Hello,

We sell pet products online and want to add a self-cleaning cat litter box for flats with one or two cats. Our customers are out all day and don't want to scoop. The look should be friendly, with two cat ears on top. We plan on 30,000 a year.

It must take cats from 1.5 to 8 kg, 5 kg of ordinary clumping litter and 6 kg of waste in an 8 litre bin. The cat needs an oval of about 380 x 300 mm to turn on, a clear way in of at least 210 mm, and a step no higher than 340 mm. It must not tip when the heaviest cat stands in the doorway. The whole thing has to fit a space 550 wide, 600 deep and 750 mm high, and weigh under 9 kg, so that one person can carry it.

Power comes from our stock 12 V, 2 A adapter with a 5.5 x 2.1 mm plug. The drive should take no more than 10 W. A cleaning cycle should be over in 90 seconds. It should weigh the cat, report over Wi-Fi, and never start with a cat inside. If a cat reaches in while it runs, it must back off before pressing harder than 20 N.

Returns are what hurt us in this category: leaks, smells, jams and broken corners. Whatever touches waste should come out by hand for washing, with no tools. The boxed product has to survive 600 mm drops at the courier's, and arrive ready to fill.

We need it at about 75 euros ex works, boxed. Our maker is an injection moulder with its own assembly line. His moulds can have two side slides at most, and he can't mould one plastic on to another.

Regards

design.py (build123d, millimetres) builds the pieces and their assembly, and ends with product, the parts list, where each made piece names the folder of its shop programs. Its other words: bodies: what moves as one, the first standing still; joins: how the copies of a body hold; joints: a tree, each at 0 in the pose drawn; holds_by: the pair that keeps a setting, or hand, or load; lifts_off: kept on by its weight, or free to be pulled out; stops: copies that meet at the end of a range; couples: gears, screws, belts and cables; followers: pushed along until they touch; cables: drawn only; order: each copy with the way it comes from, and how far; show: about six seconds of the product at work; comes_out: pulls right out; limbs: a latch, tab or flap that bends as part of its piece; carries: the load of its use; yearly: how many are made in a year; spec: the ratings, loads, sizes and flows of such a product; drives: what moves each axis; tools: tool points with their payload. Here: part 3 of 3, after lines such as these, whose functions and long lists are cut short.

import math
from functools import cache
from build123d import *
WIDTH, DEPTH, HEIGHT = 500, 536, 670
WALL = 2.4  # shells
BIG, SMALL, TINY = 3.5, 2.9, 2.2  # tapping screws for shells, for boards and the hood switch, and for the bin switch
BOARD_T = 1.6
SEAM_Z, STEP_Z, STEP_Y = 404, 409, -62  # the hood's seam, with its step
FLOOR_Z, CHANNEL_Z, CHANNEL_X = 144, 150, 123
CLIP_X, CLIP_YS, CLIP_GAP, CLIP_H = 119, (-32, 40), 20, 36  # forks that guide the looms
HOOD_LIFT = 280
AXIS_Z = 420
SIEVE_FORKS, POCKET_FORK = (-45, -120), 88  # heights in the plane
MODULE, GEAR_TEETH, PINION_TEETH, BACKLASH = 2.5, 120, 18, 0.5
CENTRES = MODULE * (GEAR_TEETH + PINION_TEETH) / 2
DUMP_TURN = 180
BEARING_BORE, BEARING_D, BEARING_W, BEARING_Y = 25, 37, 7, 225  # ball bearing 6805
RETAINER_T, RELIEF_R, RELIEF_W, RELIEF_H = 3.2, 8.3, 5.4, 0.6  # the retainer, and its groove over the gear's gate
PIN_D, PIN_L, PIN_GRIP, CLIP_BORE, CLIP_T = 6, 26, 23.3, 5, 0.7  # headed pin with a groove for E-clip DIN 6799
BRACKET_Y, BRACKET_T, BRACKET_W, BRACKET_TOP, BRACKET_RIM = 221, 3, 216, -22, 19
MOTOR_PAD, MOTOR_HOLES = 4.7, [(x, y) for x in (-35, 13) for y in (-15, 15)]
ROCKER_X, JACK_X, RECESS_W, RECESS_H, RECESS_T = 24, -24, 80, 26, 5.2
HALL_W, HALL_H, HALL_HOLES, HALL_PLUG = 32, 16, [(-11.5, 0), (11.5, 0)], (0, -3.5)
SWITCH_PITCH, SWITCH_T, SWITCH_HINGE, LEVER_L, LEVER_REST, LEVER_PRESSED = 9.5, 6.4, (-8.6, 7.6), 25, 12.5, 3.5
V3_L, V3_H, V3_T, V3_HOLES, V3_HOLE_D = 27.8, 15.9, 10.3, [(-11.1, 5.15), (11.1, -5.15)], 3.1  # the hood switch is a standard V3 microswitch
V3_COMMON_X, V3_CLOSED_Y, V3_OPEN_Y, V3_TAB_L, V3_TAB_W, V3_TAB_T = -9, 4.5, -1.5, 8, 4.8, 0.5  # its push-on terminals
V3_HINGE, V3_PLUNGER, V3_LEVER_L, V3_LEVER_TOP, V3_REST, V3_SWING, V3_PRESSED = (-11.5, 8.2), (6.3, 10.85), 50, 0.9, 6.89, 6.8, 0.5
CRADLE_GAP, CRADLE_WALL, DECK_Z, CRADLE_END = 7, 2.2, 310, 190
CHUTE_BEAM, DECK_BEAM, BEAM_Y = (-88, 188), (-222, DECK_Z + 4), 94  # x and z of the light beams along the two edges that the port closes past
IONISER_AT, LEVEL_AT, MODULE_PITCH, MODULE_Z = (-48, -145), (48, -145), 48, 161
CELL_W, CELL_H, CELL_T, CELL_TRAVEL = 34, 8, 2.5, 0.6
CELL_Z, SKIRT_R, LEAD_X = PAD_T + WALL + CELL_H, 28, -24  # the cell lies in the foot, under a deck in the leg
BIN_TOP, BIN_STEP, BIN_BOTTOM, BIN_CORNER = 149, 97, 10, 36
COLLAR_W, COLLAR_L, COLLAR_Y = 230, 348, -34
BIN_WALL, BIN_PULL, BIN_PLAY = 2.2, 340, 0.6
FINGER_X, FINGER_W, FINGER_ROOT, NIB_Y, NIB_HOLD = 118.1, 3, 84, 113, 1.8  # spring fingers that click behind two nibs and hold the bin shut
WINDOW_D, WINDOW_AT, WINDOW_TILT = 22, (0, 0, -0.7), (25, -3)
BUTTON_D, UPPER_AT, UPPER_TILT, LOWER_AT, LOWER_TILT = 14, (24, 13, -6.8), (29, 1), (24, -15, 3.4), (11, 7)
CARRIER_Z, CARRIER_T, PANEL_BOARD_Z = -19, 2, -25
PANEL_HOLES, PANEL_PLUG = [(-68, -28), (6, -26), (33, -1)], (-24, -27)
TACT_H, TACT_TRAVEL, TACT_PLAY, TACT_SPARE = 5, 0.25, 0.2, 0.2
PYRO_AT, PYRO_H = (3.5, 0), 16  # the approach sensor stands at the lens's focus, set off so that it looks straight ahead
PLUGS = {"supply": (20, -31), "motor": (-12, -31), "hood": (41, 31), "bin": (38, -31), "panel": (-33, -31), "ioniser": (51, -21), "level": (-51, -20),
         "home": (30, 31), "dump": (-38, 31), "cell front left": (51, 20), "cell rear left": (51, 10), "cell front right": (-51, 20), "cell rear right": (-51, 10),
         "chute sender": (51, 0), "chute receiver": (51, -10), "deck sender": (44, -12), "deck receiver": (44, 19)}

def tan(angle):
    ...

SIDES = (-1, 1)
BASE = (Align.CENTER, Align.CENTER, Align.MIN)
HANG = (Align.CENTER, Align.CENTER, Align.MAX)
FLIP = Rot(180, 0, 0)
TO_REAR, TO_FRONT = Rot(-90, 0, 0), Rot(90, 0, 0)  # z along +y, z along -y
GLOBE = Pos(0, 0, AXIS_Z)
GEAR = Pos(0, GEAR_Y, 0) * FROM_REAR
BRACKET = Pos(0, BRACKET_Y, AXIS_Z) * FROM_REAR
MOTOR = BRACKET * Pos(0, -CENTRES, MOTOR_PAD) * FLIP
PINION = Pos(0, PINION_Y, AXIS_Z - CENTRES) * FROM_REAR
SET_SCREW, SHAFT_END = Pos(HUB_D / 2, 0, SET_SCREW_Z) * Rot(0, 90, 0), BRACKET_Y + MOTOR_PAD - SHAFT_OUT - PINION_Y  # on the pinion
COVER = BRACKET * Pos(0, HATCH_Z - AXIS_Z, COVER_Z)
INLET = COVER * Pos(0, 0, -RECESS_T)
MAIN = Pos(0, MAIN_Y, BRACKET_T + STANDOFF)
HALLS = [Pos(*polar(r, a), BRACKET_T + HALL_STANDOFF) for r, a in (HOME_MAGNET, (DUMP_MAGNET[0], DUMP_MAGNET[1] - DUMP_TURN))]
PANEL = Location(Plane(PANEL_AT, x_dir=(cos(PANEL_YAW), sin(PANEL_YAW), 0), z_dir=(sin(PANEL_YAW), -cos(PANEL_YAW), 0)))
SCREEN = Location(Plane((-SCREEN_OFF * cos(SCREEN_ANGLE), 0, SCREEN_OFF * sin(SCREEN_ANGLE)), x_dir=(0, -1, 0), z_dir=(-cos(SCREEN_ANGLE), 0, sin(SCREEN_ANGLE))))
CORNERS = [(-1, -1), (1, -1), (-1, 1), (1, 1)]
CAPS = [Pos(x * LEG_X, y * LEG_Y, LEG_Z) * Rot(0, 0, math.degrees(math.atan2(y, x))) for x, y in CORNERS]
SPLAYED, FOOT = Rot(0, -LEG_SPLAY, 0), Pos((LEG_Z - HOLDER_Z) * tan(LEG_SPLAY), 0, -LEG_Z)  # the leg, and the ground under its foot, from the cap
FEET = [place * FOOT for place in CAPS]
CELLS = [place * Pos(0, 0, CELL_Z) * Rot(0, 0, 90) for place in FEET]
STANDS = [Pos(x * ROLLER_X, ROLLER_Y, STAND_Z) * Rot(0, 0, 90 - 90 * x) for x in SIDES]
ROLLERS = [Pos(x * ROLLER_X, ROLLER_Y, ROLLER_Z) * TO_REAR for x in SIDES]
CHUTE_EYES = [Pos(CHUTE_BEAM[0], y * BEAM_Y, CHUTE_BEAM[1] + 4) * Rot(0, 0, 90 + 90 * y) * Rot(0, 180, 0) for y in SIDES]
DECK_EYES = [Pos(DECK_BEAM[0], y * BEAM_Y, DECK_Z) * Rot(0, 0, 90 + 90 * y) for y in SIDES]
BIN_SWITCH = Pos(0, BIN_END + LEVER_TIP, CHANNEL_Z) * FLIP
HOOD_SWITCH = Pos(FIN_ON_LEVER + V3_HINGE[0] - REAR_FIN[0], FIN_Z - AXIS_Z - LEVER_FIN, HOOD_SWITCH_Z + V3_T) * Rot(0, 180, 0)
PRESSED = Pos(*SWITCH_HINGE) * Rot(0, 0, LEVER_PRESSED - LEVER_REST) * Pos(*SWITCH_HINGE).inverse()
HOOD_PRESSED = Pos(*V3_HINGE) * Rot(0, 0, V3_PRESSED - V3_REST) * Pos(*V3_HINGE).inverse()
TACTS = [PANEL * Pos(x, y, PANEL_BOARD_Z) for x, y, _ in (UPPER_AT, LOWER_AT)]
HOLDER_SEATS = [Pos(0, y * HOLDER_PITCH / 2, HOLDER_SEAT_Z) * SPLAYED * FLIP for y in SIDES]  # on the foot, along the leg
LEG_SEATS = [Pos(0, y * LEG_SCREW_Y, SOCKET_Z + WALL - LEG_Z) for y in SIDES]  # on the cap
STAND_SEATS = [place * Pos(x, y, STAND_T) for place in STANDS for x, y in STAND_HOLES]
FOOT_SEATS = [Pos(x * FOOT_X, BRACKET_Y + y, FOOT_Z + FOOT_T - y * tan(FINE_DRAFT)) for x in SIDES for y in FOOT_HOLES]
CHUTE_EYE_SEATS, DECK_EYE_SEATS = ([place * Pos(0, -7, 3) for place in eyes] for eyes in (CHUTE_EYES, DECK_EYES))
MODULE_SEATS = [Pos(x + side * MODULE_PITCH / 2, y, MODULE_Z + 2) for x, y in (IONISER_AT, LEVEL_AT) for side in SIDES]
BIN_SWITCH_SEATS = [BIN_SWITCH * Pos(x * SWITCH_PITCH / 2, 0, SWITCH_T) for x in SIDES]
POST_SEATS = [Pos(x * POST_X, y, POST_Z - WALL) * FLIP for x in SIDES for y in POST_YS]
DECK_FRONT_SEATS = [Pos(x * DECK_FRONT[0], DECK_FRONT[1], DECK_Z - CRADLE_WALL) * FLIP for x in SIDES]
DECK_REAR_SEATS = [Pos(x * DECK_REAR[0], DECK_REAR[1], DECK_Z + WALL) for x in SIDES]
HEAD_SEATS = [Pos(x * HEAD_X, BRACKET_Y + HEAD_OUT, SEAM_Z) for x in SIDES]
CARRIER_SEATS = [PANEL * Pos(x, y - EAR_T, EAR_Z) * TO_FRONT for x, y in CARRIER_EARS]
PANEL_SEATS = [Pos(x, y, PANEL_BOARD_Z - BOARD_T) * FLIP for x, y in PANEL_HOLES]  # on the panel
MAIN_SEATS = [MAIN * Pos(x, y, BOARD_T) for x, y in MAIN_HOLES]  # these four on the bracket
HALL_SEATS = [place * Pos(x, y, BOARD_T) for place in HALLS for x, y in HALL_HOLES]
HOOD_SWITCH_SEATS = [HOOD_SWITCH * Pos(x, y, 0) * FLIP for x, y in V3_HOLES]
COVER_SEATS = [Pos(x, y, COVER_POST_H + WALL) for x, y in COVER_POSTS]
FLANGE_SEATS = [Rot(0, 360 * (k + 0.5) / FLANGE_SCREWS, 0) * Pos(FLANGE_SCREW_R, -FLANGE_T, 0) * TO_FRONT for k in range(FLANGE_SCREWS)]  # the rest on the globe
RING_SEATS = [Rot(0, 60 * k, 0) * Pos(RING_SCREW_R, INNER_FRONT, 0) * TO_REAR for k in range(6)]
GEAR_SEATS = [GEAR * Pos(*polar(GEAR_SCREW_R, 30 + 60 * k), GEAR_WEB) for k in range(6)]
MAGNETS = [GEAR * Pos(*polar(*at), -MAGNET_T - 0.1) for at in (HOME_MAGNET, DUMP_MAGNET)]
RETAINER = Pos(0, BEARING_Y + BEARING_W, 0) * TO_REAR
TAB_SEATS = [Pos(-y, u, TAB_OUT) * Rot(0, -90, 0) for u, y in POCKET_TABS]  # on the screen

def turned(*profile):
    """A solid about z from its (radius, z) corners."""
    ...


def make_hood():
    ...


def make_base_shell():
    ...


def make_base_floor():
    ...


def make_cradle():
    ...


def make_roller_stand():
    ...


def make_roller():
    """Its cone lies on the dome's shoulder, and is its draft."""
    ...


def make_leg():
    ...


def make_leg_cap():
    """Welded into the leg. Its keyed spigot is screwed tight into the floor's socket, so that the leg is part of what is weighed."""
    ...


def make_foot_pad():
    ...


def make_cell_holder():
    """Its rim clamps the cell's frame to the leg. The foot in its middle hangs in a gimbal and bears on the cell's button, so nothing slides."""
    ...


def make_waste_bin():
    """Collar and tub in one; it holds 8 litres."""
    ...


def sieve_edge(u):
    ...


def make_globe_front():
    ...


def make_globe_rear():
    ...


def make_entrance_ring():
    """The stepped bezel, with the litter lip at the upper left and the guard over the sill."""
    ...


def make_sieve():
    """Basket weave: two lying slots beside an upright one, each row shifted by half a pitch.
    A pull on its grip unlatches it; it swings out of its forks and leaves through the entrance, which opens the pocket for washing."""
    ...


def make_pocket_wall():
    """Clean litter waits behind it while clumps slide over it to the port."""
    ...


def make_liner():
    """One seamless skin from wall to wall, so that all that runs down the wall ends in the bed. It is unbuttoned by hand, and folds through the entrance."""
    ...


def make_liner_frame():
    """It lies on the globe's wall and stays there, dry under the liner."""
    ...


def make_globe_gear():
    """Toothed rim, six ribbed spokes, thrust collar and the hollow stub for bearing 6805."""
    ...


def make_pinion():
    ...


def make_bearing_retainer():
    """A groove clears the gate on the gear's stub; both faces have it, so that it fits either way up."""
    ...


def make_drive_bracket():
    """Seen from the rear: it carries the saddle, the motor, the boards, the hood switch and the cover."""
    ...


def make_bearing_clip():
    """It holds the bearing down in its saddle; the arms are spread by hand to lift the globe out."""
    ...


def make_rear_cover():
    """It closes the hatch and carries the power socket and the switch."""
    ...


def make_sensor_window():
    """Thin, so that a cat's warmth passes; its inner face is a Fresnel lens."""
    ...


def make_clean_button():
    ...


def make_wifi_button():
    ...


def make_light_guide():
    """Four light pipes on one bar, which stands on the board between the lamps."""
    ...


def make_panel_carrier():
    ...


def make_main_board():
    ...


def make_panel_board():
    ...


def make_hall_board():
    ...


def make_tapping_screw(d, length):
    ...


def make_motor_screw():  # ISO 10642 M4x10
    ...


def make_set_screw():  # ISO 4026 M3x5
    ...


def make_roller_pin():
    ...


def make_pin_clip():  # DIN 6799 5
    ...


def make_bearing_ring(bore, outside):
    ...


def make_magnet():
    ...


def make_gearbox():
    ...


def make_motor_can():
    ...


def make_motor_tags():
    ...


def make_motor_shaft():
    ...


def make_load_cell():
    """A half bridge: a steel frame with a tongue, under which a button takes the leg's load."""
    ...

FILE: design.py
def make_switch_case():
    with BuildPart() as case:
        with Locations((0, 2.2, 0)):
            Box(19.8, 10.2, SWITCH_T, align=BASE)
        chamfer(case.edges().filter_by(Axis.Z), 0.4)
        with BuildSketch(Plane.XY.offset(SWITCH_T - 1.2)):
            with Locations((0, 2.2)):
                Rectangle(19.8, 10.2)
                Rectangle(19.4, 9.8, mode=Mode.SUBTRACT)
        extrude(amount=0.15, mode=Mode.SUBTRACT)  # joint of case and cover
        with Locations((-2.5, 5.9, SWITCH_T / 2)):
            Box(2.9, 2.8, 2.1, mode=Mode.SUBTRACT)  # the plunger's guide
        with GridLocations(SWITCH_PITCH, 1, 2, 1):
            Cylinder(1.175, SWITCH_T, align=BASE, mode=Mode.SUBTRACT)
        with Locations((*SWITCH_HINGE, SWITCH_T / 2)):
            Cylinder(0.65, 3.8, mode=Mode.SUBTRACT)
    return case.part


def make_switch_terminals():
    with BuildPart() as terminals:
        with Locations(*[(x, -6.1, SWITCH_T / 2) for x in (-8, 0.8, 8)]):
            Box(0.5, 6.4, 3.2)
            with Locations((0, -1, 0)):
                Cylinder(0.8, 2, rotation=(0, 90, 0), mode=Mode.SUBTRACT)
    return terminals.part


def make_switch_lever():
    with BuildPart() as lever:
        with Locations(Location((*SWITCH_HINGE, SWITCH_T / 2), (0, 0, LEVER_REST))):
            Cylinder(0.6, 3.6)
            Box(LEVER_L, 0.3, 3.6, align=(Align.MIN, Align.CENTER, Align.CENTER))
        with Locations(Pos(-2.5, 6.3, SWITCH_T / 2) * TO_REAR):
            Cylinder(1, 1.2 + 6.1 * tan(LEVER_REST), align=BASE)  # plunger
    return lever.part


def make_hood_switch():
    with BuildPart() as switch:
        Box(V3_L, V3_H, V3_T, align=BASE)
        fillet(switch.edges().filter_by(Axis.Z), 1)
        with Locations(*[(V3_HINGE[0], V3_H / 2 + 0.2, z) for z in (1.2, V3_T - 1.2)]):
            Box(3, 2, 2.4)  # ears that hold the lever's pin
        with Locations((*V3_HINGE, V3_T / 2)):
            Cylinder(0.8, V3_T - 2, mode=Mode.SUBTRACT)
        with Locations(*V3_HOLES):
            Cylinder(V3_HOLE_D / 2, V3_T, align=BASE, mode=Mode.SUBTRACT)
        with Locations((0, 0, V3_T)):
            Box(14, 8, 0.5, mode=Mode.SUBTRACT)  # the sunk field for the ratings
        with Locations(Pos(V3_PLUNGER[0], V3_H / 2, V3_T / 2) * TO_FRONT):
            Cylinder(2, 12, mode=Mode.SUBTRACT)  # the plunger's guide
        with Locations((V3_COMMON_X, (1 - V3_H - V3_TAB_L) / 2, V3_T / 2)):
            Box(V3_TAB_T, V3_TAB_L + 1, V3_TAB_W)
            with Locations((0, -1.5, 0)):
                Cylinder(0.8, 2, rotation=(0, 90, 0), mode=Mode.SUBTRACT)
        with Locations(*[((V3_L + V3_TAB_L - 1) / 2, y, V3_T / 2) for y in (V3_CLOSED_Y, V3_OPEN_Y)]):
            Box(V3_TAB_L + 1, V3_TAB_T, V3_TAB_W)
            with Locations((1.5, 0, 0)):
                Cylinder(0.8, 2, rotation=(90, 0, 0), mode=Mode.SUBTRACT)
    return switch.part


def make_hood_switch_lever():
    with BuildPart() as lever:
        with Locations(Location((*V3_HINGE, V3_T / 2), (0, 0, V3_REST))):
            Cylinder(0.7, V3_T - 2.2)
            with Locations((0, V3_LEVER_TOP, 0)):
                Box(V3_LEVER_L, 0.5, 4.4, align=(Align.MIN, Align.MAX, Align.CENTER))
        with Locations(Pos(*V3_PLUNGER, V3_T / 2) * TO_FRONT):
            Cylinder(1.5, 4, align=BASE)  # plunger
    return lever.part


def make_tact_body():
    with BuildPart() as body:
        Box(6, 6, 3.5, align=BASE)
        with GridLocations(7.4, 4.5, 2, 2):
            Box(1.6, 0.7, 0.3, align=BASE)
        with Locations((0, 0, 3.5)):
            Cylinder(1.85, 2.6, mode=Mode.SUBTRACT)
    return body.part


def make_tact_plunger():
    with BuildPart() as plunger:
        with Locations((0, 0, TACT_H)):
            Cylinder(1.75, 2.3, align=HANG)
    return plunger.part


def make_beam_sensor():
    with BuildPart() as sensor:
        with Locations((0, 3, 0)):
            Box(10, 12, 8, align=BASE)
        with Locations((0, -7, 0)):
            Box(10, 8, 3, align=BASE)
            Cylinder(1.6, 3, align=BASE, mode=Mode.SUBTRACT)
        with Locations(Pos(0, 9, 4) * TO_REAR):
            Cylinder(2.5, 6, align=BASE)  # lens
    return sensor.part


def make_approach_sensor():
    """A TO-5 can on its stand-off."""
    can = PYRO_H - 4.5
    with BuildPart() as sensor:
        add(turned((0, 0), (3.8, 0), (3.8, can), (4.6, can), (4.6, can + 0.4), (4.1, can + 0.4), (4.1, PYRO_H), (0, PYRO_H)))
        with Locations((0, 0, PYRO_H)):
            Box(4, 3, 0.4, mode=Mode.SUBTRACT)  # its filter
    return sensor.part


def sensor_module(width, height):
    """A potted box with two lugs, whose nose looks down into the bin."""
    with BuildPart() as module:
        with BuildSketch():
            SlotOverall(MODULE_PITCH + 8, 8)
            with GridLocations(MODULE_PITCH, 1, 2, 1):
                Circle(1.6, mode=Mode.SUBTRACT)
        extrude(amount=2)
        with Locations((0, 0, -6)):
            Box(38, width, height, align=BASE)
        Cylinder(5, MODULE_Z - CHANNEL_Z - 0.5, align=HANG)
    return module.part


def make_ioniser():
    return sensor_module(22, 18)


def make_level_sensor():
    return sensor_module(14, 12)


def make_rocker_switch():
    with BuildPart() as switch:
        Box(21, 15, 2, align=BASE)
        Box(19, 12.7, 11, align=HANG)
        with BuildSketch(Plane.XZ):
            Polygon((-8.3, 2), (8.3, 2), (8.3, 5.1), (0, 3.1), (-8.3, 2.2), align=None)
        extrude(amount=5, both=True)
        with GridLocations(7, 1, 2, 1):
            Box(0.8, 4.8, 17.1, align=HANG)
    return switch.part


def make_power_socket():
    with BuildPart() as socket:
        add(turned((0, -13), (3.25, -13), (3.25, -8), (4, -8), (4, 0), (5, 0), (5, 2), (2.9, 2), (2.9, -7), (1, -7), (1, 1), (0, 1)))
    return socket.part


def make_socket_nut():  # ISO 4035 M8x1
    with BuildPart() as nut:
        with BuildSketch():
            RegularPolygon(6.5, 6, major_radius=False)
            Circle(4, mode=Mode.SUBTRACT)
        extrude(amount=4)
    return nut.part


# ---------------------------------------------------------------- assembly
if __name__ == "__main__":
    leg, leg_cap, foot_pad, load_cell, cell_holder = make_leg(), make_leg_cap(), make_foot_pad(), make_load_cell(), make_cell_holder()
    stand, roller, roller_pin, hall_board, beam_sensor = make_roller_stand(), make_roller(), make_roller_pin(), make_hall_board(), make_beam_sensor()
    tact_body, tact_plunger = make_tact_body(), make_tact_plunger()
    magnet, motor_screw, pin_clip = make_magnet(), make_motor_screw(), make_pin_clip()
    big_screw, short_screw = make_tapping_screw(BIG, 13), make_tapping_screw(BIG, 9.5)
    small_screw, long_screw, switch_screw = make_tapping_screw(SMALL, 9.5), make_tapping_screw(SMALL, 19), make_tapping_screw(TINY, 13)
    bearing = GLOBE * Pos(0, BEARING_Y, 0) * TO_REAR
    assembly = Compound(children=[
        Location() * make_base_floor(),  # Base floor-1
        Location() * make_base_shell(),  # Base shell-1
        Location() * make_cradle(),  # Cradle-1
        Location() * make_hood(),  # Hood-1
        Location() * make_waste_bin(),  # Waste bin-1
        *[place * SPLAYED * leg for place in CAPS],  # Leg
        *[place * leg_cap for place in CAPS],  # Leg cap
        *[place * seat * big_screw for place in CAPS for seat in LEG_SEATS],  # Leg screw
        *[place * foot_pad for place in FEET],  # Foot pad
        *[place * load_cell for place in CELLS],  # Load cell
        *[place * cell_holder for place in FEET],  # Cell holder
        *[place * seat * small_screw for place in FEET for seat in HOLDER_SEATS],  # Holder screw
        *[place * stand for place in STANDS],  # Roller stand
        *[place * roller for place in ROLLERS],  # Roller
        *[place * Pos(0, 0, -PIN_GRIP / 2) * roller_pin for place in ROLLERS],  # Roller pin
        *[place * Pos(0, 0, PIN_GRIP / 2 + 0.02) * Rot(0, 0, 90) * pin_clip for place in ROLLERS],  # Pin clip
        *[seat * big_screw for seat in STAND_SEATS],  # Stand screw
        *[place * beam_sensor for place in (CHUTE_EYES[0], DECK_EYES[0])],  # Pinch beam sender
        *[place * beam_sensor for place in (CHUTE_EYES[1], DECK_EYES[1])],  # Pinch beam receiver
        Pos(*IONISER_AT, MODULE_Z) * make_ioniser(),  # Ioniser-1
        Pos(*LEVEL_AT, MODULE_Z) * make_level_sensor(),  # Bin level sensor-1
        *[seat * small_screw for seat in CHUTE_EYE_SEATS + DECK_EYE_SEATS + MODULE_SEATS],  # Sensor screw
        BIN_SWITCH * make_switch_case(),  # Microswitch-1
        BIN_SWITCH * PRESSED * make_switch_lever(),  # Microswitch lever-1
        BIN_SWITCH * make_switch_terminals(),  # Microswitch terminals-1
        *[seat * switch_screw for seat in BIN_SWITCH_SEATS],  # Switch screw
        BRACKET * HOOD_SWITCH * make_hood_switch(),  # Hood switch-1
        BRACKET * HOOD_SWITCH * HOOD_PRESSED * make_hood_switch_lever(),  # Hood switch lever-1
        *[BRACKET * seat * long_screw for seat in HOOD_SWITCH_SEATS],  # Hood switch screw
        *[seat * big_screw for seat in POST_SEATS],  # Floor screw
        *[seat * big_screw for seat in DECK_FRONT_SEATS + DECK_REAR_SEATS],  # Shell screw
        BRACKET * make_drive_bracket(),  # Drive bracket-1
        *[seat * big_screw for seat in FOOT_SEATS + HEAD_SEATS],  # Bracket screw
        MOTOR * make_gearbox(),  # Gearmotor gearbox-1
        MOTOR * make_motor_can(),  # Gearmotor motor-1
        MOTOR * make_motor_tags(),  # Gearmotor tags-1
        MOTOR * make_motor_shaft(),  # Gearmotor shaft-1
        *[BRACKET * Pos(x, y - CENTRES, 0.1) * FLIP * motor_screw for x, y in MOTOR_HOLES],  # Motor screw
        PINION * make_pinion(),  # Pinion-1
        PINION * SET_SCREW * make_set_screw(),  # Set screw-1
        BRACKET * MAIN * make_main_board(),  # Main board-1
        *[BRACKET * seat * small_screw for seat in MAIN_SEATS],  # Main board screw
        *[BRACKET * place * hall_board for place in HALLS],  # Hall board
        *[BRACKET * seat * small_screw for seat in HALL_SEATS],  # Hall board screw
        BRACKET * Pos(0, 0, BRACKET_T + 0.3) * make_bearing_clip(),  # Bearing clip-1
        COVER * make_rear_cover(),  # Rear cover-1
        *[BRACKET * seat * big_screw for seat in COVER_SEATS],  # Cover screw
        INLET * Pos(ROCKER_X, 0, 0) * make_rocker_switch(),  # Power switch-1
        INLET * Pos(JACK_X, 0, 0) * make_power_socket(),  # Power socket-1
        INLET * Pos(JACK_X, 0, -6.2) * make_socket_nut(),  # Socket nut-1
        PANEL * make_panel_carrier(),  # Panel carrier-1
        PANEL * Pos(*WINDOW_AT[:2]) * make_sensor_window(),  # Sensor window-1
        PANEL * Pos(*UPPER_AT[:2]) * make_clean_button(),  # Clean button-1
        PANEL * Pos(*LOWER_AT[:2]) * make_wifi_button(),  # Wifi button-1
        PANEL * make_light_guide(),  # Light guide-1
        PANEL * Pos(0, 0, PANEL_BOARD_Z - BOARD_T) * make_panel_board(),  # Panel board-1
        PANEL * Pos(*PYRO_AT, PANEL_BOARD_Z) * make_approach_sensor(),  # Approach sensor-1
        *[place * tact_body for place in TACTS],  # Tactile switch
        *[place * tact_plunger for place in TACTS],  # Tactile switch plunger
        *[PANEL * seat * small_screw for seat in PANEL_SEATS],  # Panel board screw
        *[seat * small_screw for seat in CARRIER_SEATS],  # Carrier screw
        GLOBE * make_globe_front(),  # Globe front half-1
        GLOBE * make_globe_rear(),  # Globe rear half-1
        *[GLOBE * seat * big_screw for seat in FLANGE_SEATS],  # Flange screw
        GLOBE * make_entrance_ring(),  # Entrance ring-1
        *[GLOBE * seat * small_screw for seat in RING_SEATS],  # Ring screw
        GLOBE * SCREEN * make_sieve(),  # Sieve-1
        GLOBE * SCREEN * make_pocket_wall(),  # Pocket wall-1
        GLOBE * make_liner(),  # Liner-1
        GLOBE * make_liner_frame(),  # Liner frame-1
        *[GLOBE * SCREEN * seat * big_screw for seat in TAB_SEATS],  # Tab screw
        GLOBE * GEAR * make_globe_gear(),  # Globe gear-1
        *[GLOBE * seat * short_screw for seat in GEAR_SEATS],  # Gear screw
        *[GLOBE * place * magnet for place in MAGNETS],  # Magnet

        bearing * make_bearing_ring(BEARING_BORE, 28.8),  # Bearing inner ring-1
        bearing * make_bearing_ring(29.2, BEARING_D),  # Bearing outer ring-1
        GLOBE * RETAINER * make_bearing_retainer(),  # Bearing retainer-1
        GLOBE * RETAINER * Pos(0, 0, RETAINER_T) * big_screw,  # Retainer screw-1
    ])


# ---------------------------------------------------------------- product
def copies(name, *numbers):
    return [f"{name}-{k}" for k in numbers]


def every(name, count):
    return copies(name, *range(1, count + 1))


def point(place, x=0, y=0, z=0):
    return [round(v, 2) for v in (place * Pos(x, y, z)).position]


def way(place, x=0, y=0, z=1):
    return [round(v, 4) for v in ((place * Pos(x, y, z)).position - place.position).normalized()]


def put(names, direction, travel):
    return {"put": [names] if isinstance(names, str) else names, "from": direction, "travel": travel}


def made(name, material, finish):
    return name, {"folder": name.lower().replace(" ", "_"), "material": material, "finish": finish}


def unit(name, bought, material, finish, grams, **more):
    return name, {"bought": bought, "material": material, "finish": finish, "grams": grams, **more}


def cable(d, colour, start, between, end):
    """start and end: (place, point, the way in which the cable leaves that terminal)."""
    first, last = (["frame", point(place, *at), way(place, *(sign * v for v in out))] for sign, (place, at, out) in ((1, start), (-1, end)))
    return {"d": d, "finish": f"{colour} plastic", "through": [first, *(["frame", list(at)] for at in between), last]}


def plug(name, pin=0):
    return BRACKET * MAIN, (PLUGS[name][0] + pin, PLUGS[name][1], BOARD_T), (0, 0, 1)


def over(name, pin=0, lift=18):
    return point(BRACKET * MAIN, PLUGS[name][0] + pin, PLUGS[name][1], lift)


def loom(name, d, lane, last_y, branch, end, pin=0):
    """From a plug round the bracket's rim, down, and forward through the floor's forks as far as last_y."""
    side, across, up = -math.copysign(1, PLUGS[name][0]), 4.5 * (lane % 3 - 1), 4.5 * (lane // 3 - 1)
    trunk = [(side * 86, 252 + across / 2, 298 + up), (side * (122 + up), 248 + across / 2, 278), (side * (124 + up), 226 + across, 232),
             *((side * (x + across), y, z + up) for x, y, z in TRUNK if y >= last_y)]
    return cable(d, "grey", plug(name, pin), [over(name, pin), *trunk, *branch], end)


def sieve_way():
    """Backward: it swings out about its forks, leaves them, moves to the globe's middle and goes out through the entrance."""
    upper, lower = (Vector(-sieve_edge(u), u, 0) for u in SIEVE_FORKS)
    screen, swing = GLOBE * SCREEN, 7.5
    moves = [(9.5, 2.5, -2.8), (0, 15, -50), (0, 80, -40), (500, 0, -45)]
    return {"put": ["Sieve-1"], "turn": {"at": point(screen, *upper), "axis": way(screen, *(upper - lower)), "angle": swing},
            "path": [[round(v, 2) for v in (SCREEN * Pos(move)).position - SCREEN.position] for move in moves]}


def down_the_leg(cap):
    """From above the socket's roof down through the leg to the hole in its deck."""
    return [point(cap, -10, 0, 41), point(cap, 0, 0, 28), point(cap, 0, 0, 0), point(cap * FOOT * Pos(LEAD_X, 0, CELL_Z) * SPLAYED, z=40), point(cap * FOOT, LEAD_X - 1, 0, CELL_Z + 3)]


TRUNK = [(CLIP_X, 180, 194), (CLIP_X, 112, 182), *((CLIP_X, y, 178) for y in CLIP_YS[::-1]), (108, -76, 193), (108, -134, 193)]
UP, DOWN, FRONT, REAR = [0, 0, 1], [0, 0, -1], [0, -1, 0], [0, 1, 0]
PANEL_OUT, PANEL_IN = way(PANEL), way(PANEL, z=-1)
GREY, PALE, DARK, INSIDE = "#76726e plastic", "#8b8783 plastic", "#3b3a39 plastic", "#5a5754 plastic"
GEARMOTOR = "worm gear motor 12 V 10 rpm, 3.5 N m, 58 x 40, shaft 8 mm"
MICROSWITCH = "subminiature microswitch with 25 mm lever, 20 x 10, 5 A, solder"
V3_SWITCH = "lever microswitch V3, long lever 50 mm, 5 A 250 V"
TACT = "tactile switch 6 x 6 x 5, surface mount, 1.6 N"
RATIO = GEAR_TEETH / PINION_TEETH
SIDE_NAMES = {-1: "left", 1: "right"}

product = {
    "name": "Self-cleaning cat litter box",
    "yearly": 30000,
    "pieces": dict([
        *(made(name, "PP", GREY) for name in ("Base floor", "Base shell", "Hood", "Waste bin", "Globe front half", "Globe rear half")),
        made("Entrance ring", "PP", PALE), made("Cradle", "PP", INSIDE), made("Pocket wall", "PP", INSIDE), made("Liner frame", "PP", DARK),
        made("Sieve", "PP", DARK), made("Liner", "TPE", DARK),
        *(made(name, "ABS", GREY) for name in ("Leg", "Leg cap", "Rear cover")),
        *(made(name, "ABS", DARK) for name in ("Cell holder", "Roller stand", "Drive bracket", "Panel carrier")),
        *(made(name, "ABS", PALE) for name in ("Clean button", "Wifi button")),
        *(made(name, "acetal (POM)", "white plastic") for name in ("Roller", "Globe gear", "Bearing retainer", "Bearing clip")),
        made("Pinion", "zinc", "zinc alloy"), made("Sensor window", "HDPE", "black plastic"), made("Light guide", "PC", "#232833 plastic"),
        made("Foot pad", "rubber", "black rubber"),
        *(made(name, "FR4", "green plastic") for name in ("Main board", "Panel board", "Hall board")),
        unit("Gearmotor gearbox", GEARMOTOR, "zinc alloy", "zinc alloy", 230,
             threads=[{"male": False, "d": 4, "pitch": 0.7, "from": [x, y, 0], "to": [x, y, -6]} for x, y in MOTOR_HOLES]),
        unit("Gearmotor motor", GEARMOTOR, "nickel steel", "nickel", 160), unit("Gearmotor tags", GEARMOTOR, "brass", "brass", 0.2),
        unit("Gearmotor shaft", GEARMOTOR, "steel", "steel", 19), unit("Microswitch terminals", MICROSWITCH, "brass", "silver-plated", 0.3),
        unit("Load cell", "half-bridge load cell 50 kg, 34 x 34 x 8", "steel", "zinc steel", 20),
        unit("Pinch beam sender", "infrared light barrier sender 3.3 V 20 mA", "ABS", "black plastic", 3),
        unit("Pinch beam receiver", "infrared light barrier receiver 3.3 V, open collector", "ABS", "black plastic", 3),
        unit("Bin level sensor", "infrared distance sensor module 3.3 V 30 mA", "ABS", "black plastic", 8),
        unit("Approach sensor", "digital pyroelectric sensor AS312 3.3 V, TO-5, on a stand-off", "nickel steel", "nickel", 1.4),
        unit("Ioniser", "potted ioniser module 12 V 1 W", "ABS", "black plastic", 28),
        unit("Microswitch", MICROSWITCH, "pbt", "black plastic", 1.3), unit("Microswitch lever", MICROSWITCH, "stainless steel 301", "stainless steel", 0.15),
        unit("Hood switch", V3_SWITCH, "pbt", "black plastic", 6.1), unit("Hood switch lever", V3_SWITCH, "stainless steel 304", "stainless steel", 1.0),
        unit("Tactile switch", TACT, "pa6", "black plastic", 0.25), unit("Tactile switch plunger", TACT, "pom", "grey plastic", 0.03),
        ("Power switch", {"bought": "SWITCH rocker", "finish": "black plastic"}), ("Power socket", {"bought": "JACK 5.5x2.1", "finish": "black plastic"}),
        ("Socket nut", {"bought": "ISO4035 M8x1"}), ("Magnet", {"bought": "MAGNET 12x4"}), ("Pin clip", {"bought": "DIN6799 5"}),
        unit("Roller pin", "headed pin 6 x 26 with a groove for E-clip DIN 6799 5", "stainless steel 303", "stainless steel", 6.5),
        *((f"Bearing {ring} ring", {"bought": "BEARING 6805", "material": "stainless steel 420"}) for ring in ("inner", "outer")),  # the 2RS type, as it is washed with the globe; its seals aren't drawn
        ("Motor screw", {"bought": "ISO10642 M4x10"}), ("Set screw", {"bought": "ISO4026 M3x5"}),  # both with a locking patch, which isn't drawn
        *((f"{name} screw", {"bought": "TAPPING 3.5x13", "material": "stainless steel 304", "finish": "stainless steel"})
          for name in ("Leg", "Stand", "Floor", "Shell", "Bracket", "Cover", "Flange", "Tab", "Retainer")),
        *((f"{name} screw", {"bought": f"TAPPING {size}", "material": "stainless steel 304", "finish": "stainless steel"})
          for name, size in (("Gear", "3.5x9.5"), ("Switch", "2.2x13"), ("Hood switch", "2.9x19"),
                             *((name, "2.9x9.5") for name in ("Holder", "Sensor", "Main board", "Hall board", "Panel board", "Carrier", "Ring"))))]),
    "bodies": {
        "frame": ["Base floor-1"],
        "globe": [*(f"{name}-1" for name in ("Globe rear half", "Globe front half", "Entrance ring", "Sieve", "Pocket wall", "Liner", "Liner frame", "Globe gear",
                                             "Bearing inner ring", "Bearing retainer", "Retainer screw")),
                  *every("Flange screw", 8), *every("Ring screw", 6), *every("Tab screw", 2), *every("Gear screw", 6), *every("Magnet", 2)],
        "pinion": ["Pinion-1", "Gearmotor shaft-1", "Set screw-1"],
        "left roller": ["Roller-1"], "right roller": ["Roller-2"],
        "bin": ["Waste bin-1"], "bin switch lever": ["Microswitch lever-1"], "hood": ["Hood-1"], "hood switch lever": ["Hood switch lever-1"],
        "clean button": ["Clean button-1"], "clean plunger": ["Tactile switch plunger-1"], "wifi button": ["Wifi button-1"], "wifi plunger": ["Tactile switch plunger-2"]},
    "joins": [
        ["Bearing clip-1", "Drive bracket-1", "snap"], ["Power switch-1", "Rear cover-1", "snap"],
        *(join for k in (1, 2) for join in ([f"Roller pin-{k}", f"Roller stand-{k}", "press"], [f"Pin clip-{k}", f"Roller pin-{k}", "snap"])),
        *([name, "Panel board-1", "solder"] for name in (*every("Tactile switch", 2), "Approach sensor-1")),
        ["Sieve-1", "Globe front half-1", "snap"], ["Liner-1", "Liner frame-1", "snap"],
        *(join for k in range(1, 5) for join in ([f"Leg-{k}", f"Leg cap-{k}", "weld"], [f"Foot pad-{k}", f"Cell holder-{k}", "glue"]))],
    # the legs are welded ultrasonically, and drawn as welded, without the energy director
    "joints": [
        {"name": "globe", "type": "hinge", "on": "frame", "moves": "globe", "at": [0, BEARING_Y, AXIS_Z], "axis": FRONT},
        {"name": "pinion", "type": "hinge", "on": "frame", "moves": "pinion", "at": point(PINION), "axis": FRONT},
        *({"name": f"{SIDE_NAMES[x]} roller", "type": "hinge", "on": "frame", "moves": f"{SIDE_NAMES[x]} roller", "at": point(place), "axis": FRONT} for x, place in zip(SIDES, ROLLERS)),
        {"name": "bin", "type": "slide", "on": "frame", "moves": "bin", "at": [0, COLLAR_Y, BIN_TOP], "axis": FRONT, "range": [0, BIN_PULL], "comes_out": True,
         "holds_by": ["Waste bin-1", "Base floor-1"]},
        {"name": "hood", "type": "slide", "on": "frame", "moves": "hood", "at": [0, 0, SEAM_Z], "axis": UP, "range": [0, HOOD_LIFT], "comes_out": True, "lifts_off": True},
        {"name": "bin switch", "type": "hinge", "on": "frame", "moves": "bin switch lever", "at": point(BIN_SWITCH, *SWITCH_HINGE, SWITCH_T / 2), "axis": way(BIN_SWITCH),
         "range": [-1.5, LEVER_REST - LEVER_PRESSED]},
        {"name": "hood switch", "type": "hinge", "on": "frame", "moves": "hood switch lever", "at": point(BRACKET * HOOD_SWITCH, *V3_HINGE, V3_T / 2), "axis": way(BRACKET * HOOD_SWITCH),
         "range": [round(V3_REST - V3_PRESSED - swing, 2) for swing in (V3_SWING, 0)]},
        *({"name": f"{name} {part}", "type": "slide", "on": "frame", "moves": f"{name} {part}", "at": point(place, z=TACT_H), "axis": PANEL_IN, "range": [0, stroke]}
          for name, place in zip(("clean", "wifi"), TACTS) for part, stroke in (("button", TACT_PLAY + TACT_TRAVEL), ("plunger", TACT_TRAVEL)))],
    "limbs": [{"name": f"{SIDE_NAMES[x]} finger", "of": "Waste bin-1", "at": [x * FINGER_X, FINGER_ROOT, BIN_TOP - WALL / 2], "axis": [0, 0, x], "range": [0, 4],
               "box": [[x * (FINGER_X + FINGER_W / 2) - 3.5, FINGER_ROOT, BIN_TOP - WALL - 1], [x * (FINGER_X + FINGER_W / 2) + 3.5, NIB_Y + 7, BIN_TOP + 1]]} for x in SIDES],
    "stops": [{"joint": "bin", "at": 0, "between": ["Waste bin-1", "Base floor-1"]}, {"joint": "hood", "at": 0, "between": ["Hood-1", "Base shell-1"]}],
    "couples": [{"follows": "pinion", "drive": "globe", "ratio": -RATIO, "between": ["Pinion-1", "Globe gear-1"]},
                *({"follows": f"{SIDE_NAMES[x]} roller", "drive": "globe", "between": [f"Roller-{k}", "Globe front half-1"], "friction": True} for k, x in enumerate(SIDES, 1))],
    "followers": [{"joint": "bin switch", "between": ["Microswitch lever-1", "Waste bin-1"], "toward": 1},
                  {"joint": "hood switch", "between": ["Hood switch lever-1", "Hood-1"], "toward": 1},
                  *({"joint": f"{SIDE_NAMES[x]} finger", "between": ["Waste bin-1", "Base floor-1"], "toward": -1} for x in SIDES),
                  *({"joint": f"{name.lower()} plunger", "between": [f"Tactile switch plunger-{k}", f"{name} button-1"], "toward": -1} for k, name in enumerate(("Clean", "Wifi"), 1))],
    # The driver limits the current to 0.75 A. That gives 2.03 of the gearbox's 3.5 N m; through 6.67 to 1 at 90%, 12.2 N m, or 53 N at the port's edge.
    # That limit is only the backstop. The controller reads the current at the bridge's shunt, and backs the globe off as soon as it rises 0.15 A
    # (10 N at the port's edge) over the cycle's running mean, or when a light beam is broken while the port is closing past that beam's edge.
    # There is no brake: the worm holds the globe when the motor is off.
    "drives": [{"joint": "globe", "by": ["Gearmotor gearbox-1", "Gearmotor shaft-1"], "rated": 12.2, "peak": 12.2, "speed": 8, "brake": False}],
    "tools": [{"on": "Liner-1", "at": [0, -30, 240], "payload_kg": 5}],  # the litter: the globe stands still while a cat is in it
    # Rails, all from a plug-in adapter of 12 V 2 A, through the socket and the rocker switch to the main board's 2 A fuse:
    #   12 V: ioniser, 0.1 A, switched by a transistor; buzzer; the step-down converter.
    #   12 V behind the hood switch: H-bridge DRV8870, 0.75 A at most, whose shunt the controller reads, and by two wires the gearmotor. The drive is cut when the hood is lifted or the rocker switched off.
    #   3.3 V, 0.7 A: Wi-Fi controller; HX711 with four three-core load cell leads; two Hall boards and the level sensor (three cores each);
    #   pinch beams along the deck's and the chute's edge (sender two cores, receiver three); bin switch (two wires); panel board (nine cores: approach sensor, four lamps, two buttons, which also stop the cycle).
    # Leads end at the boards' sockets, without their plugs
    "cables": [
        cable(1.4, "red", (INLET, (JACK_X + 1.5, 0, -13), (0, 0, -1)), [point(INLET, -8, 0, -23), point(INLET, 12, 0, -24)], (INLET, (ROCKER_X - 3.5, 0, -17.1), (0, 0, -1))),
        cable(1.4, "red", (INLET, (ROCKER_X + 3.5, 0, -17.1), (0, 0, -1)), [point(INLET, ROCKER_X + 2, -12, -24), over("supply", 2, 15)], plug("supply", 2)),
        cable(1.4, "black", (INLET, (JACK_X - 1.5, 0, -13), (0, 0, -1)), [point(INLET, JACK_X + 8, -10, -22), point(INLET, 8, -26, -24)], plug("supply", -2)),
        *(cable(1.4, colour, plug("motor", 1.25 * k), [over("motor", 1.25 * k, 16), (45, 252 + k, 270), (75, 256 + 2 * k, 268), (94, 260, AXIS_Z - CENTRES + 10.4 * k + 4)],
                (MOTOR, (-97, -10.4 * k, -17.9), (0, 0, -1))) for k, colour in ((1, "red"), (-1, "black"))),
        *(cable(1.4, "red", plug("hood", 2.5 * k), [over("hood", 2.5 * k, 20 + 2 * k), point(BRACKET, 20, -74 - 1.5 * k, 34), *(point(BRACKET, *at) for at in run)], (BRACKET * HOOD_SWITCH, (*tab, V3_T / 2), out))
          for k, run, tab, out in ((-1, [(-38, -69, 32)], (V3_COMMON_X, -V3_H / 2 - V3_TAB_L), (0, -1, 0)),
                                   (1, [(-48, -73, 34), (-94, -62, 33), (-100, -42, 29)], (V3_L / 2 + V3_TAB_L, V3_OPEN_Y), (1, 0, 0)))),
        *(cable(1.1, colour, plug(name, pin), [over(name, pin, 17), point(BRACKET * place, pin, HALL_PLUG[1], 20)], (BRACKET * place, (pin, HALL_PLUG[1], BOARD_T), (0, 0, 1)))
          for name, place in zip(("home", "dump"), HALLS) for pin, colour in ((-2, "red"), (0, "white"), (2, "black"))),
        *(loom(f"cell {'front' if y < 0 else 'rear'} {SIDE_NAMES[x]}", 2.4, 5 if y < 0 else 8, -134 if y < 0 else 180,
               [(x * 124, -146, 190) if y < 0 else (x * 130, 150, 194), *down_the_leg(cap)], (place, (0, CELL_W / 2, -1.3), (0, 1, 0)))
          for (x, y), cap, place in zip(CORNERS, CAPS, CELLS)),
        loom("chute sender", 2.4, 3, -76, [(-101, -88, 190)], (CHUTE_EYES[0], (5, 3, 4), (1, 0, 0))),
        loom("chute receiver", 2.4, 6, 180, [(-113, 120, 192), (-106, 96, 189)], (CHUTE_EYES[1], (-5, 3, 4), (-1, 0, 0))),
        *(loom(name, 2.4, lane, last_y, [*run, *((DECK_BEAM[0] - 12, y * (BEAM_Y - 3), DECK_Z - down) for down in (25, 1))], (place, (5 * y, 3, 4), (y, 0, 0)))
          for name, lane, last_y, run, y, place in (("deck sender", 4, -32, [(-126, -54, 184), (-160, -64, 192), (-212, -78, 228)], -1, DECK_EYES[0]),
                                                    ("deck receiver", 7, 180, [(-124, 130, 196), (-165, 108, 200), (-214, 96, 232)], 1, DECK_EYES[1]))),
        *(loom(name, 2.6, 0, -134, [(x * 92, -146, 188), (at[0] + x * 12, at[1], 184)], (Pos(*at, MODULE_Z), (0, 0, top), (x * 0.5, 0, 1)))
          for name, x, at, top in (("ioniser", -1, IONISER_AT, 12), ("level", 1, LEVEL_AT, 6))),
        loom("panel", 4, 4, -134, [(112, -160, 196), (118, -184, 206)], (PANEL, (*PANEL_PLUG, PANEL_BOARD_Z - BOARD_T), (0, 0, -1))),
        *(loom("bin", 1.2, lane, 180, [(-100, 160, 184), (-40, 163 + k, 176), (x - 4, 162, 166), (x, 161.5, 153)], (BIN_SWITCH, (x, -9.3, SWITCH_T / 2), (0, -1, -1)), k)
          for lane, k, x in ((1, -1, -8), (2, 1, 0.8)))],
    "order": [
        put("Base floor-1", UP, 100),
        *(step for k, place in enumerate(FEET, 1) for step in (
            {"group": f"foot {k}", "steps": [put(f"Cell holder-{k}", UP, 10), put(f"Load cell-{k}", UP, 15)]},
            {"group": f"leg {k}", "steps": [
                put(f"Leg-{k}", UP, 10), put(f"Leg cap-{k}", UP, 20), put(f"@foot {k}", way(place * HOLDER_SEATS[0]), 30),
                put(copies("Holder screw", 2 * k - 1, 2 * k), way(place * HOLDER_SEATS[0]), 30), put(f"Foot pad-{k}", DOWN, 10)]},
            put(f"@leg {k}", DOWN, 40))),
        put(every("Leg screw", 8), UP, 60),
        *(step for k, place in enumerate(STANDS, 1) for step in (
            {"group": f"roller {k}", "steps": [put(f"Roller stand-{k}", UP, 20), put(f"Roller-{k}", UP, 30), put(f"Roller pin-{k}", FRONT, 30), put(f"Pin clip-{k}", UP, 15)]}, put(f"@roller {k}", UP, 80))),
        put(every("Stand screw", 8), UP, 100),
        put(["Ioniser-1", "Bin level sensor-1"], UP, 80), put(copies("Sensor screw", 5, 6, 7, 8), UP, 80),
        put(["Microswitch-1", "Microswitch lever-1", "Microswitch terminals-1"], DOWN, 20), put(copies("Switch screw", 1, 2), DOWN, 30),
        {"group": "drive", "steps": [
            put("Drive bracket-1", REAR, 20), put(["Gearmotor gearbox-1", "Gearmotor motor-1", "Gearmotor tags-1", "Gearmotor shaft-1"], REAR, 60), put(every("Motor screw", 4), FRONT, 30),
            put("Pinion-1", FRONT, 30), put("Set screw-1", way(PINION * SET_SCREW), 30), put(["Main board-1", *every("Hall board", 2)], REAR, 50), put(every("Main board screw", 4) + every("Hall board screw", 4), REAR, 50),
            put(["Hood switch-1", "Hood switch lever-1"], REAR, 30), put(every("Hood switch screw", 2), REAR, 30)]},
        put("@drive", UP, 60), put(copies("Bracket screw", 1, 2, 3, 4), UP, 60),
        {"group": "panel board", "steps": [put("Panel board-1", PANEL_IN, 10), *(put([f"Tactile switch-{k}", f"Tactile switch plunger-{k}"], PANEL_OUT, 10) for k in (1, 2)),
                                           put("Approach sensor-1", PANEL_OUT, 20)]},
        {"group": "panel", "steps": [
            put("Panel carrier-1", PANEL_IN, 10), put(["Sensor window-1", "Clean button-1", "Wifi button-1", "Light guide-1"], PANEL_IN, 40),
            put("@panel board", PANEL_IN, 20), put(every("Panel board screw", 3), PANEL_IN, 20)]},
        {"group": "cradle", "steps": [
            put("Cradle-1", UP, 20), put("Pinch beam sender-1", FRONT, 20), put("Pinch beam receiver-1", REAR, 20), put(copies("Sensor screw", 1, 2), DOWN, 50),
            put(["Pinch beam sender-2", "Pinch beam receiver-2"], UP, 20), put(copies("Sensor screw", 3, 4), UP, 30)]},
        {"group": "upper base", "steps": [
            put("Base shell-1", UP, 20), {"put": ["@panel"], "path": [[round(6.5 * v, 2) for v in PANEL_IN], [0, 0, -90]]}, put(every("Carrier screw", 2), DOWN, 70),
            put("@cradle", DOWN, 130), put(copies("Shell screw", 1, 2), DOWN, 130), put(copies("Shell screw", 3, 4), UP, 120)]},
        put("@upper base", UP, 300), put(every("Floor screw", 4), DOWN, 100), put(copies("Bracket screw", 5, 6), UP, 40),
        {"group": "cover", "steps": [put("Rear cover-1", REAR, 10), put(["Power switch-1", "Power socket-1"], REAR, 30), put("Socket nut-1", FRONT, 30)]},
        put("@cover", REAR, 40), put(every("Cover screw", 4), REAR, 50),
        {"group": "liner", "steps": [put("Liner frame-1", UP, 10), put("Liner-1", UP, 80)]},
        {"group": "globe front", "steps": [put("Globe front half-1", FRONT, 10), put("Entrance ring-1", FRONT, 30), put(every("Ring screw", 6), REAR, 260)]},
        {"group": "globe", "steps": [
            put("Globe rear half-1", REAR, 10), put("Pocket wall-1", FRONT, 220), put(every("Tab screw", 2), REAR, 50),
            put(every("Magnet", 2), REAR, 20), put("Globe gear-1", REAR, 40), put(every("Gear screw", 6), REAR, 30),
            put(["Bearing inner ring-1", "Bearing outer ring-1"], REAR, 20), put("Bearing retainer-1", REAR, 20), put("Retainer screw-1", REAR, 20),
            put("@liner", FRONT, 220), put("@globe front", FRONT, 260), put(every("Flange screw", 8), FRONT, 60), sieve_way()]},
        put("@globe", UP, 300), put("Bearing clip-1", UP, 50), put("Hood-1", UP, HOOD_LIFT), put("Waste bin-1", FRONT, 400)],
    "show": [{"move": {"globe": 90}, "seconds": 1.2}, {"move": {"globe": DUMP_TURN}, "seconds": 1.2}, {"move": {"globe": -35}, "seconds": 1.8}, {"move": {"globe": 0}, "seconds": 0.5},
             {"move": {"bin": 220}, "seconds": 0.8}, {"move": {"bin": 0}, "seconds": 0.7}],
    "carries": [{"on": ["Globe front half-1", "Globe rear half-1"], "newtons": 140}, {"on": ["Waste bin-1"], "newtons": 60}],  # 20 kg in all: an 8 kg cat on its litter, and 6 kg of waste
    "spec": {"size": [WIDTH, DEPTH, HEIGHT], "grams": 7800, "volts": 12, "watts": 10,
             "loads": [{"joint": "globe", "newton_metres": 9}]},
}
